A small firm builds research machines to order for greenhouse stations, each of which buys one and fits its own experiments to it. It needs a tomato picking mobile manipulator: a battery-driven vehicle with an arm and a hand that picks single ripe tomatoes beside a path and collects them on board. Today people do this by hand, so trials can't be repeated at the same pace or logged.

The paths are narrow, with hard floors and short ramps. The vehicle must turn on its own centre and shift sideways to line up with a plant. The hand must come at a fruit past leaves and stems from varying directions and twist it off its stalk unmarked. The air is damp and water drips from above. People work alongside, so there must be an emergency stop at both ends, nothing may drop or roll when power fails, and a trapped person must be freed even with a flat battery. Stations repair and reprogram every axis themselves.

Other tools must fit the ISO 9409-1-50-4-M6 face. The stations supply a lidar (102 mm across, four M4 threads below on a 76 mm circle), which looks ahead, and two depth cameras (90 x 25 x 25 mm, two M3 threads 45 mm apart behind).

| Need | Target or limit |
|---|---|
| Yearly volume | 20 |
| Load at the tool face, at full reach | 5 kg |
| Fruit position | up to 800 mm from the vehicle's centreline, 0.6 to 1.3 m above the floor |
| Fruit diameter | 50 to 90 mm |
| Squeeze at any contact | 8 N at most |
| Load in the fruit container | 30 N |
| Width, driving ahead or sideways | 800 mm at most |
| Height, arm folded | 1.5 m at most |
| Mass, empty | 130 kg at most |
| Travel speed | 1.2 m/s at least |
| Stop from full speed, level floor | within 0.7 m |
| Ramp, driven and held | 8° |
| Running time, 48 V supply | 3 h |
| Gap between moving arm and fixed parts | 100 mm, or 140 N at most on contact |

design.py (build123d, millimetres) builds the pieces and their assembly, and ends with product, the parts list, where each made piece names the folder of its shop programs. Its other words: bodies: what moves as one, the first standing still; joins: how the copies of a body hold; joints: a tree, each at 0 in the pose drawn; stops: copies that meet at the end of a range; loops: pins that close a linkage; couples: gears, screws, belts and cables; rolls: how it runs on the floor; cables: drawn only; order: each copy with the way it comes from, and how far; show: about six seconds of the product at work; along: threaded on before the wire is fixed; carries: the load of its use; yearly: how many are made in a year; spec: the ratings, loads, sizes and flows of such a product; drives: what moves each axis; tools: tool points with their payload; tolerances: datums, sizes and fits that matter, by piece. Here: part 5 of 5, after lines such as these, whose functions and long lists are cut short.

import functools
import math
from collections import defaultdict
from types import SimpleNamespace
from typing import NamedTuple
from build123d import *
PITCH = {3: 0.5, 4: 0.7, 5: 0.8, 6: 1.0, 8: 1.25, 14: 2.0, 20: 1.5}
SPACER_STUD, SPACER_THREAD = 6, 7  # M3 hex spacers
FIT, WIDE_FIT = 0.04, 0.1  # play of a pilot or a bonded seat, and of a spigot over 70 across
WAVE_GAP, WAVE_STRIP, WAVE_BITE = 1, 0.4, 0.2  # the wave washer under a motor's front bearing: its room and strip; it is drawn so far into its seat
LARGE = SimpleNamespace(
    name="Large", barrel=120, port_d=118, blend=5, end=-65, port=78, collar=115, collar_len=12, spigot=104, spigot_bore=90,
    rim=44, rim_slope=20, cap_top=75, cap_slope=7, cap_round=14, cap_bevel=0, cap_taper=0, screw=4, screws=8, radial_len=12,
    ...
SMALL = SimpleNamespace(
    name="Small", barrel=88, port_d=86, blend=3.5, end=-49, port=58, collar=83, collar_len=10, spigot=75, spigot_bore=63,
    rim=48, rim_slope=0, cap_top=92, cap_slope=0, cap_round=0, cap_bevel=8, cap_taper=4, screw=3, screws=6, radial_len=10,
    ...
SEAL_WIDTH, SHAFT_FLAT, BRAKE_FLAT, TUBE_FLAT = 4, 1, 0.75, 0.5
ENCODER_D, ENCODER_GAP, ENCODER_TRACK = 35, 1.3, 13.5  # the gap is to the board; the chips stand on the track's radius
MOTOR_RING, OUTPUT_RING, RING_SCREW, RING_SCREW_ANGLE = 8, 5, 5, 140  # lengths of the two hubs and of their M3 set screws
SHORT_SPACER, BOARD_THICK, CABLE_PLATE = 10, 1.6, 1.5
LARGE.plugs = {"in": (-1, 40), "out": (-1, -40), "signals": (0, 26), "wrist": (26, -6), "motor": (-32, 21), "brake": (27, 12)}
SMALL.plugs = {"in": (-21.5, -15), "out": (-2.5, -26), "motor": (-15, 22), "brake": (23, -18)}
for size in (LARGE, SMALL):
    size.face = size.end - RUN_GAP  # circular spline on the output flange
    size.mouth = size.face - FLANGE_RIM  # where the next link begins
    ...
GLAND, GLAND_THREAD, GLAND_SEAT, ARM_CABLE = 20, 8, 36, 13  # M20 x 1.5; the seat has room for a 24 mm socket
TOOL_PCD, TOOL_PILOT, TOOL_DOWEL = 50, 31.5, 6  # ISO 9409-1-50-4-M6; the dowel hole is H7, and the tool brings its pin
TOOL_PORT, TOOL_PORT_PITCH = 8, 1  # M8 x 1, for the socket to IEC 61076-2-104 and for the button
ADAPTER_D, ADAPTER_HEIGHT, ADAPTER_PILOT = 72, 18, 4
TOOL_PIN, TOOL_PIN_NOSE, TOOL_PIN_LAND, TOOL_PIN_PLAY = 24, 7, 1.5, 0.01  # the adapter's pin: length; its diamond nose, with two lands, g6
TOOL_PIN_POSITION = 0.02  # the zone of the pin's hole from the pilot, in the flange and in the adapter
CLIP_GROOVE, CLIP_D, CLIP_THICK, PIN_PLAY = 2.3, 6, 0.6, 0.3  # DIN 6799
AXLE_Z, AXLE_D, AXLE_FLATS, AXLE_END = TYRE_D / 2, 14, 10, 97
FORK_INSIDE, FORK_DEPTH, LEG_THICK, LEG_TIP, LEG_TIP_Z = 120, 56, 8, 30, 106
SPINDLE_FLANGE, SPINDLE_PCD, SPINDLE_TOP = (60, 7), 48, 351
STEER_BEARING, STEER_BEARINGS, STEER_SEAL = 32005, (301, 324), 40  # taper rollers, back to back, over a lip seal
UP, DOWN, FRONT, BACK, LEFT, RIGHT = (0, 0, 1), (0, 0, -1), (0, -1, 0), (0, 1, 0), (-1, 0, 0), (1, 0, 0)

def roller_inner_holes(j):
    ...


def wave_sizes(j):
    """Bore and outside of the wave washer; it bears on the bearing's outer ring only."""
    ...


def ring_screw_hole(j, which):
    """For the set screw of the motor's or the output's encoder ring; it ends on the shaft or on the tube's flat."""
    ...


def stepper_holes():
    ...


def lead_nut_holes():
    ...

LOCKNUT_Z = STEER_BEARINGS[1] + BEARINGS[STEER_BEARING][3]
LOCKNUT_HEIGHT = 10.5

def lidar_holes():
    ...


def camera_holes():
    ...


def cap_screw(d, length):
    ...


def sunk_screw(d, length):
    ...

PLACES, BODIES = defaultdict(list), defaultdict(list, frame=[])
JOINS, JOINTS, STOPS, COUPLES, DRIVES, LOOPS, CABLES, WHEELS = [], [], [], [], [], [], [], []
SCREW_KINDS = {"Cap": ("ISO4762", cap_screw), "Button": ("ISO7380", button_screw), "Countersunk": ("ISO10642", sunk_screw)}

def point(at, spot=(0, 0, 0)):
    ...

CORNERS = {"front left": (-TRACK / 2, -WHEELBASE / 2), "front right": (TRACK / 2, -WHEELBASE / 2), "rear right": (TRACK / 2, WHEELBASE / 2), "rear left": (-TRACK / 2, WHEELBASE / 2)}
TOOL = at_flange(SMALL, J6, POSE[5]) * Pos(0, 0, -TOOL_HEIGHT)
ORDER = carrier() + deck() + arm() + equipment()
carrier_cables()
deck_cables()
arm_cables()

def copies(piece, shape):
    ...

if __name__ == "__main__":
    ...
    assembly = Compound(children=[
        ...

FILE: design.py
        *copies("Cap screw M3x6", cap_screw(3, 6)),  # Cap screw M3x6
        *copies("Cap screw M3x8", cap_screw(3, 8)),  # Cap screw M3x8
        *copies("Cap screw M3x10", cap_screw(3, 10)),  # Cap screw M3x10
        *copies("Cap screw M3x12", cap_screw(3, 12)),  # Cap screw M3x12
        *copies("Cap screw M3x25", cap_screw(3, 25)),  # Cap screw M3x25
        *copies("Cap screw M3x30", cap_screw(3, 30)),  # Cap screw M3x30
        *copies("Cap screw M4x6", cap_screw(4, 6)),  # Cap screw M4x6
        *copies("Cap screw M4x8", cap_screw(4, 8)),  # Cap screw M4x8
        *copies("Cap screw M4x10", cap_screw(4, 10)),  # Cap screw M4x10
        *copies("Cap screw M4x12", cap_screw(4, 12)),  # Cap screw M4x12
        *copies("Cap screw M4x20", cap_screw(4, 20)),  # Cap screw M4x20
        *copies("Cap screw M4x25", cap_screw(4, 25)),  # Cap screw M4x25
        *copies("Cap screw M4x30", cap_screw(4, 30)),  # Cap screw M4x30
        *copies("Cap screw M4x35", cap_screw(4, 35)),  # Cap screw M4x35
        *copies("Cap screw M5x25", cap_screw(5, 25)),  # Cap screw M5x25
        *copies("Cap screw M5x30", cap_screw(5, 30)),  # Cap screw M5x30
        *copies("Cap screw M6x16", cap_screw(6, 16)),  # Cap screw M6x16
        *copies("Cap screw M6x40", cap_screw(6, 40)),  # Cap screw M6x40
        *copies("Cap screw M8x35", cap_screw(8, 35)),  # Cap screw M8x35
        *copies("Cap screw M8x40", cap_screw(8, 40)),  # Cap screw M8x40
        *copies("Countersunk screw M3x8", sunk_screw(3, 8)),  # Countersunk screw M3x8
        *copies("Countersunk screw M3x10", sunk_screw(3, 10)),  # Countersunk screw M3x10
        *copies("Countersunk screw M4x12", sunk_screw(4, 12)),  # Countersunk screw M4x12
        *copies("Countersunk screw M4x30", sunk_screw(4, 30)),  # Countersunk screw M4x30
        *copies("Countersunk screw M6x16", sunk_screw(6, 16)),  # Countersunk screw M6x16
        *copies("Countersunk screw M6x20", sunk_screw(6, 20)),  # Countersunk screw M6x20
        *copies("Countersunk screw M8x60", sunk_screw(8, 60)),  # Countersunk screw M8x60
    ])

ALU, SHEET_ALU, CAST_ALU, STEEL_SHEET = "aluminium 6061-T6", "aluminium 5052-H32", "aluminium A356", "steel DC01"
WHITE, BLACK, BLUE, GREEN = "#f0f0ee paint", "#1c1c1e paint", "#0a9bea plastic", "#05d45a paint"
MADE = {
    "Side beam": (ALU, "#2a2a2d paint"), "Bearing boss": (ALU, BLACK), "Spindle": ("alloy steel 42CrMo4", "blackened steel"), "Fork crown": (ALU, BLACK), "Fork leg": ("structural steel S355", BLACK),
    "Battery tub": (STEEL_SHEET, BLACK), "Front panel": (STEEL_SHEET, BLACK), "Rear panel": (STEEL_SHEET, BLACK), "Battery strap": ("mild steel S235", "zinc steel"), "Name plate": (SHEET_ALU, "aluminium"),
    "Terminal carrier": ("PETG", "#e0683c plastic"), "Post": (ALU, BLACK), "Load plate": (SHEET_ALU, BLACK), "Chassis board": ("FR4", "green plastic"), "Body cover": (STEEL_SHEET, GREEN),
    "Front skirt": (STEEL_SHEET, GREEN), "Rear skirt": (STEEL_SHEET, GREEN), "Hatch collar": (STEEL_SHEET, GREEN), "Riser neck": ("mild steel S235", GREEN),
    "Collar gasket": ("foam", "black rubber"), "Corner seal": ("foam", "black rubber"),
    "Amplifier tray": (SHEET_ALU, BLACK), "Hatch": (STEEL_SHEET, WHITE),
    "Deck rail": ("aluminium 6063-T6", "aluminium"), "Arm plate": (ALU, "#4a4a50 paint"), "Middle bar": (ALU, "aluminium"), "Rear bar": (ALU, "aluminium"), "Deck": (SHEET_ALU, WHITE), "Lidar shelf": (STEEL_SHEET, WHITE),
    "Control box": (STEEL_SHEET, "#45484a paint"), "Box lid": (STEEL_SHEET, "#45484a paint"), "Left cable hook": ("structural steel S355", WHITE), "Right cable hook": ("structural steel S355", WHITE), "Basket": ("PETG", "#f23018 plastic"),
    "Mast foot": (ALU, "aluminium"), "Mast post": (ALU, "aluminium"), "Crossbar": (ALU, "aluminium"), "Camera pole": (ALU, "aluminium"), "Cross clamp": (ALU, "aluminium"), "Camera holder": ("PA12", "#2c2c30 plastic"),
    "Foot": (ALU, WHITE), "Elbow": (CAST_ALU, WHITE), "Upper arm tube": (ALU, WHITE), "Forearm tube": (ALU, WHITE), "Tool flange": (ALU, "aluminium"), "Servo board": ("FR4", "green plastic"), "Cable plate": (SHEET_ALU, "aluminium"),
    "Large tube end": (ALU, "#d4d9e0 paint"), "Small tube end": (ALU, WHITE), "Large seam band": ("rubber EPDM", "#bcc2ca plastic"), "Small seam band": ("rubber EPDM", "black rubber"),
    "Adapter": (ALU, "aluminium"), "Guide post": ("stainless steel 303", "stainless steel"), "Slider": ("PA12", "#a4a8ae plastic"), "Palm": ("PA12", "#a4a8ae plastic"), "Palm pad": ("rubber EPDM", "black rubber"),
    "Finger holder": ("PA12", "#9a9ea6 plastic"), "Finger": ("TPU", "#1c2438 plastic"), "Pull rod": ("stainless steel 304", "stainless steel"), "Gripper base": (ALU, "aluminium"),
    "Wrist board": ("FR4", "green plastic"), "Tool board": ("FR4", "green plastic"), "Hatch gasket": ("foam", "#d8d8d8 plastic"), "Battery pad": ("foam", "black rubber"), "Strap pad": ("foam", "black rubber")}


def threads(holes):
    return [{"male": False, "d": h.d, "pitch": PITCH[h.d], "from": list(h.at), "to": list(Vector(h.at) + Vector(h.way) * h.depth)} for h in holes]


def thread(male, d, pitch, start, end):
    return {"male": male, "d": d, "pitch": pitch, "from": [0, 0, start], "to": [0, 0, end]}


def bought(name, material, finish, grams, **more):
    return {"bought": name, "material": material, "finish": finish, "grams": grams, **more}


HUB_MOTOR = "10 inch hub motor 48 V 350 W with encoder, tyre and built-in spring-applied brake 7 N m"
GEARMOTOR = "planetary gearbox 50:1 with 48 V 100 W brushless motor and batteryless multi-turn absolute encoder"
TAPER_BEARING = "taper roller bearing 32005 X, 25 x 47 x 15"
LIDAR, DEPTH_CAMERA, SCREW_MOTOR = "16-line lidar 12 V 10 W", "depth camera RealSense D435 5 V 3 W", "NEMA 14 stepper 24 V 1 A with built-in CAN driver, plug, rear M3 holes, Tr8x2 lead screw and nut"
PIECES = {
    "Hub stator": bought(HUB_MOTOR, "steel", "zinc steel", 1900, threads=[thread(True, AXLE_D, 2, side * FORK_INSIDE / 2, side * AXLE_END) for side in (-1, 1)]),
    "Hub shell": bought(HUB_MOTOR, "aluminium", "#b9b9b6 paint", 1500), "Tyre": bought(HUB_MOTOR, "rubber", "#a9a6a2 plastic", 950),
    "Hub brake": bought(HUB_MOTOR, "steel", "blackened steel", 600), "Hub brake disc": bought(HUB_MOTOR, "aluminium", "aluminium", 70),
    "Bearing 32005 inner ring": bought(TAPER_BEARING, "steel", "steel", 75), "Bearing 32005 outer ring": bought(TAPER_BEARING, "steel", "steel", 40),
    "Steering seal": bought(f"shaft seal {STEER_SEAL} x 47 x {SEAL_WIDTH}", "rubber NBR", "black rubber", 3), "Stop pin": bought("hardened dowel pin 4 x 10, ISO 8734", "steel", "steel", 1),
    "Gearbox flange": bought(GEARMOTOR, "aluminium", "aluminium", 290), "Gearbox ring gear": bought(GEARMOTOR, "steel", "#5c5048 paint", 380),
    "Steering motor": bought(GEARMOTOR, "aluminium", "aluminium", 750), "Gearbox output": bought(GEARMOTOR, "steel", "steel", 480),
    "Locknut": bought("self-locking slotted locknut GUK M25x1.5", "steel", "zinc steel", 36, threads=[thread(False, 25, 1.5, 0, LOCKNUT_HEIGHT)]),
    "Axle nut": {"bought": "ISO7040 M14"}, "Axle washer": {"bought": "ISO7089 M14"}, "Nut M4": {"bought": "ISO10511 M4"}, "Washer M3": {"bought": "ISO7089 M3"},
    "Clinch nut M3": {"bought": "CLINCH M3"}, "Clinch nut M4": {"bought": "CLINCH M4"},
    "Set screw": {"bought": f"ISO4026 M3x{RING_SCREW}"},
    "Pin clip": {"bought": f"DIN6799 {CLIP_GROOVE}"}, "Board spacer": bought("spacer 3.2 x 6 x 4", "PA6", "white plastic", 0.1),
    "Sealing screw": bought("socket cap sealing screw M3x10 with O-ring under its head", "stainless steel", "stainless steel", 1, threads=[thread(True, 3, 0.5, 0, -10)]),
    "Pivot pin": bought("hardened, nickel-plated clevis pin 3 x 21 with groove", "steel", "chrome", 1.4), "Rod pin": bought("hardened, nickel-plated clevis pin 3 x 12 with groove", "steel", "chrome", 0.9),
    "Dowel pin 6x24": bought(f"hardened diamond locating pin {TOOL_DOWEL} x {TOOL_PIN}, shank m6, nose g6", "steel", "steel", 5),
    "Force sensor": bought("film force sensor 70 x 10, 0.2 to 20 N, self-adhesive", "PET", "#1c2438 plastic", 0.5),
    "Fuse block": bought("fuse block 58 V with minus bar and cover: ways of 3, 10 and 15 A, seven switched ways of 3, 15, 25 and 40 A", "PA6", "black plastic", 300),
    "Standby battery": bought("standby battery 24 V 2 Ah with 0.3 A charger, 5 A fuse, protection board and thermistor", "ABS", "#2450a8 plastic", 420),
    "Release button": bought("shrouded push button 24 V 5 A, closed while held", "PA6", "yellow plastic", 25),
    "Release selector": bought("coded rotary switch 24 V, 8 positions, with knob", "PA6", "black plastic", 30),
    "Tube plug": bought("ribbed plug for tube 20 x 3", "LDPE", "#b8babe plastic", 1),
    "Cable tie": bought("cable tie 4 x 200", "PA6", "white plastic", 1), "Cable strap": bought("hook-and-loop strap 12 x 350", "fabric", "#2a2826 plastic", 3),
    "Terminal block": bought("terminal block 4 poles 300 V 30 A", "PA6", "#3f8a4c plastic", 35),
    "Battery": bought("lithium battery 48 V 30 Ah with protection board and thermistor", "PVC", "#2450a8 plastic", 11500),
    "Amplifier": bought("two-channel servo amplifier 48 V 30 A peak, CAN with switchable terminator, with torque-off input, and brake output from its own 24 V logic supply", "aluminium", BLACK, 330), "Converter 24 V": bought("DC-DC converter 48 V to 24 V 10 A", "aluminium", "aluminium", 280),
    "Converter 12 V": bought("DC-DC converter 48 V to 12 V 10 A", "aluminium", "aluminium", 280), "Contactor": bought("contactor 80 V 100 A, coil 24 V 6 W", "PA6", "black plastic", 340),
    "Fuse holder": bought("fuse holder with fuse 58 V 80 A", "PA6", "black plastic", 55), "Inertial unit": bought("nine-axis inertial unit 12 V 0.5 W, CAN", "aluminium", "#c0281e paint", 60),
    "Brake chopper": bought("brake chopper 57 V with resistor 5 ohm, 1 kJ a stop", "aluminium", "aluminium", 190),
    "Fan": bought("fan 12 V 2 W 60 x 15", "PA6", "black plastic", 35), "Computer": bought("industrial computer 12 V 60 W with CAN", "aluminium", "#303236 paint", 1400),
    "Router": bought("router and network switch 12 V 6 W with antenna", "ABS", "#3c4048 plastic", 260),
    "Main switch": bought("battery switch 58 V 100 A", "PA6", "red plastic", 70), "Charge socket": bought("charge socket 58 V 15 A with sealing cap", "zinc", "chrome", 30),
    "Arm socket": bought("arm socket with plug 48 V 50 A and four signal poles", "zinc", "#a8aaae paint", 110), "Network socket": bought("network socket RJ45", "zinc", "chrome", 20),
    "Stop button": bought("emergency stop button, two channels, 24 V 3 A", "PA6", "#b01c2c plastic", 45), "Supply socket": bought("supply socket with plug 48 V 50 A", "PA6", "#34363a plastic", 45),
    "Rocker switch": {"bought": "SWITCH rocker", "finish": "black plastic"},
    "Cable gland": bought("cable gland M20x1.5 for 10 to 14 mm", "PA6", "#c8c8cc plastic", 12, threads=[thread(True, GLAND, PITCH[GLAND], 0, -GLAND_THREAD)]),
    "Slot nut": bought("T-slot nut M6 for 8 mm slots", "steel", "zinc steel", 9, threads=[thread(False, 6, 1, -0.5, -8)]),
    "Lidar base": bought(LIDAR, "aluminium", "#d8d8dc paint", 560, threads=threads(lidar_holes())), "Lidar window": bought(LIDAR, "PC", "#1c3c8c plastic", 260), "Lidar cap": bought(LIDAR, "aluminium", "#d8d8dc paint", 230),
    "Camera case": bought(DEPTH_CAMERA, "aluminium", "aluminium", 68, threads=threads(camera_holes())), "Camera glass": bought(DEPTH_CAMERA, "glass", "#18181c plastic", 4),
    **{piece: bought(f"hex spacer M3 x {length}, male and female", "steel", "zinc steel", grams, threads=[thread(True, 3, 0.5, 0, -SPACER_STUD), thread(False, 3, 0.5, length, length - SPACER_THREAD)])
       for piece, length, grams in (("Long spacer", LARGE.spacer, 4), ("Wrist spacer", SMALL.spacer, 6), ("Short spacer", SHORT_SPACER, 2))},
    "Light ring": bought("LED ring 24 V 1 W", "PC", "#7fd6a0 plastic", 3), "Drag button": bought("push button M8x1 24 V", "stainless steel", "black plastic", 5, threads=[thread(True, TOOL_PORT, TOOL_PORT_PITCH, 0, -9)]),
    "Tool socket": bought("tool socket M8x1, 8 poles, 24 V 2 A", "brass", "black plastic", 7, threads=[thread(True, TOOL_PORT, TOOL_PORT_PITCH, 0, -9)]),
    "Stepper": bought(SCREW_MOTOR, "steel", "#16181c paint", 155, threads=threads(stepper_holes())), "Lead screw": bought(SCREW_MOTOR, "stainless steel", "stainless steel", 50),
    "Lead nut": bought(SCREW_MOTOR, "brass", "brass", 13, threads=threads(lead_nut_holes())), "Tapping screw": {"bought": "TAPPING 2.9x9.5"}}
for size, gear_size, grams in ((LARGE, 25, (130, 480, 400, 200, 110, 480, 112, 330, 40)), (SMALL, 17, (50, 190, 170, 75, 45, 210, 50, 170, 17))):
    unit, motor = f"strain wave reducer size {gear_size}, high-torque series, 100:1, with sealed crossed roller bearing", f"frameless motor {size.stator} mm 48 V {size.watts} W"
    holding = f"spring-applied brake {size.brake} mm {size.holds} N m 24 V 7 W"
    nonius = f"nonius magnet ring {ENCODER_D} mm, 32 and 31 pole pairs, on a hub, bore"
    MADE |= {f"{size.name} {piece}": look for piece, look in {"housing": (CAST_ALU, WHITE), "cap": ("PA12", BLUE), "output flange": (ALU, "aluminium"), "centre tube": (ALU, "aluminium"), "ring sleeve": (ALU, "aluminium"),
                                                              "motor shaft": ("alloy steel 42CrMo4", "steel"), "front plate": (ALU, "aluminium"), "cap gasket": ("foam", "#d8d8d8 plastic")}.items()}
    PIECES |= {f"{size.name} {piece}": words for piece, words in {
        "flexspline": bought(unit, "steel", "steel", grams[0]), "roller outer ring": bought(unit, "steel", "steel", grams[1]),
        "roller inner ring": bought(unit, "steel", "steel", grams[2], threads=threads(roller_inner_holes(size))), "circular spline": bought(unit, "steel", "steel", grams[3]),
        "wave generator": bought(unit, "steel", "steel", grams[4]), "stator": bought(motor, "steel", "copper", grams[5]), "rotor": bought(motor, "steel", "blackened steel", grams[6]),
        "brake": bought(holding, "steel", "blackened steel", grams[7]), "brake disc": bought(holding, "steel", "steel", 30),
        "shaft seal": bought(f"shaft seal {size.journal} x {size.seal} x {SEAL_WIDTH}", "rubber NBR", "black rubber", 3),
        "nose seal": bought(f"shaft seal {size.nose} x {size.nose_seal} x {SEAL_WIDTH}", "rubber NBR", "black rubber", 2),
        "output seal": bought(f"shaft seal {size.land} x {size.gear} x {size.output_seal} with garter spring", "rubber NBR", "black rubber", grams[8]),
        "wave washer": bought("bearing preload wave washer {} x {} x {}, {} high free, 60 N at {}".format(*wave_sizes(size), WAVE_STRIP, size.wave_free, WAVE_GAP), "spring steel", "blackened steel", 0.7, flexible=True),
        "motor encoder": bought(f"{nonius} {size.journal - 2 * BRAKE_FLAT}", "aluminium", "#303030 plastic", 16, threads=threads([ring_screw_hole(size, "motor")])),
        "output encoder": bought(f"{nonius} {size.tube_seat} with a flat", "aluminium", "#303030 plastic", 12, threads=threads([ring_screw_hole(size, "output")]))}.items()}
PIECES |= {name: {"folder": name.lower().replace(" ", "_"), "material": material, "finish": finish} for name, (material, finish) in MADE.items()}
for name in PLACES:
    kind, *words = name.split()
    if kind in SCREW_KINDS and words[0] == "screw":
        PIECES[name] = {"bought": f"{SCREW_KINDS[kind][0]} {words[1]}"}
    elif kind == "Grommet":
        PIECES[name] = bought("rubber grommet, hole {} in sheet {}".format(*words[0].split("x")), "rubber EPDM", "black rubber", 2)
    elif kind == "Dowel" and name not in PIECES:
        PIECES[name] = {"bought": "ISO2338 " + words[1]}
    elif kind == "Bearing" and name not in PIECES:
        PIECES[name] = {"bought": "BEARING " + words[0]}
for size in (LARGE, SMALL):
    for length in (size.gear_screw, size.flange_screw):
        PIECES[f"Cap screw M{size.screw}x{length}"]["bought"] += " 12.9"
PIECES["Wrist seam band"] = PIECES["Small seam band"] | {"finish": "#a4a8ae plastic"}
PIECES["Spindle"]["threads"] = [thread(True, 25, 1.5, LOCKNUT_Z, SPINDLE_TOP)]

ARM_AXES = ("base", "shoulder", "elbow", "wrist 1", "wrist 2", "wrist 3")
STEERING = [name + " steering" for name in CORNERS]


def arm_at(*angles):
    return dict(zip(ARM_AXES, angles))


def tool_face(pilot_d, pilot_z, pilot_band):
    """Either side of the ISO 9409-1 face: it seats on z = 0, the pilot centres it, and the pin clocks it."""
    pilot, pin = [0, pilot_d / 2, pilot_z], [-TOOL_PCD / 2, 0, TOOL_PIN_NOSE / 2]
    return {"general": "ISO 2768-mK", "datums": [[0, TOOL_PCD / 2, 0], pilot],
            "features": [{"at": pilot, "size": pilot_band}, {"at": pin, "size": "H7", "position": TOOL_PIN_POSITION}]}


product = {
    "name": "Tomato picking mobile manipulator",
    "yearly": 20,
    "pieces": PIECES,
    "bodies": BODIES,
    "joins": JOINS,
    "joints": JOINTS,
    "stops": STOPS,
    "couples": COUPLES,
    "loops": LOOPS,
    "drives": DRIVES,
    "tools": [{"on": "Tool flange-1", "at": point(TOOL), "payload_kg": 5}],
    "carries": [{"on": ["Basket-1"], "newtons": 30}],
    "rolls": {"along": list(FRONT), "wheels": WHEELS},
    "tolerances": {"Tool flange": tool_face(TOOL_PILOT, ADAPTER_PILOT / 2, "H7"), "Adapter": tool_face(TOOL_PILOT - FIT, -ADAPTER_PILOT / 2, "h7")},
    "cables": CABLES,
    "order": ORDER,
    "show": [{"move": {"roll": 300, **arm_at(0, -15, -10, 0, 0, 0)}, "seconds": 1.2},  # drives up to the plant and lifts the hand
             {"move": arm_at(-73, 10, -10, 0, 0, 0), "seconds": 1},
             {"move": arm_at(-73, 55, -40, 95, 20, -180), "seconds": 1.2},  # reaches into the row
             {"move": {"grip": 10}, "seconds": 1},
             {"move": {"wrist 3": 180}, "seconds": 0.8},  # twists the fruit off
             {"move": arm_at(-73, 0, -15, 20, 0, 0), "seconds": 1},
             {"move": arm_at(0, 0, 0, 0, 0, 0), "seconds": 1},
             {"move": {"grip": 0}, "seconds": 1},  # lets it fall into the basket
             {"move": dict(zip(STEERING, (48, -48, 48, -48))), "seconds": 0.8}],  # sets the wheels to turn on the spot
    "spec": {"grams": 105000,
             "volts": 48, "run_hours": 3, "mates": [["Tool flange-1", "PCD 50"]]},
}
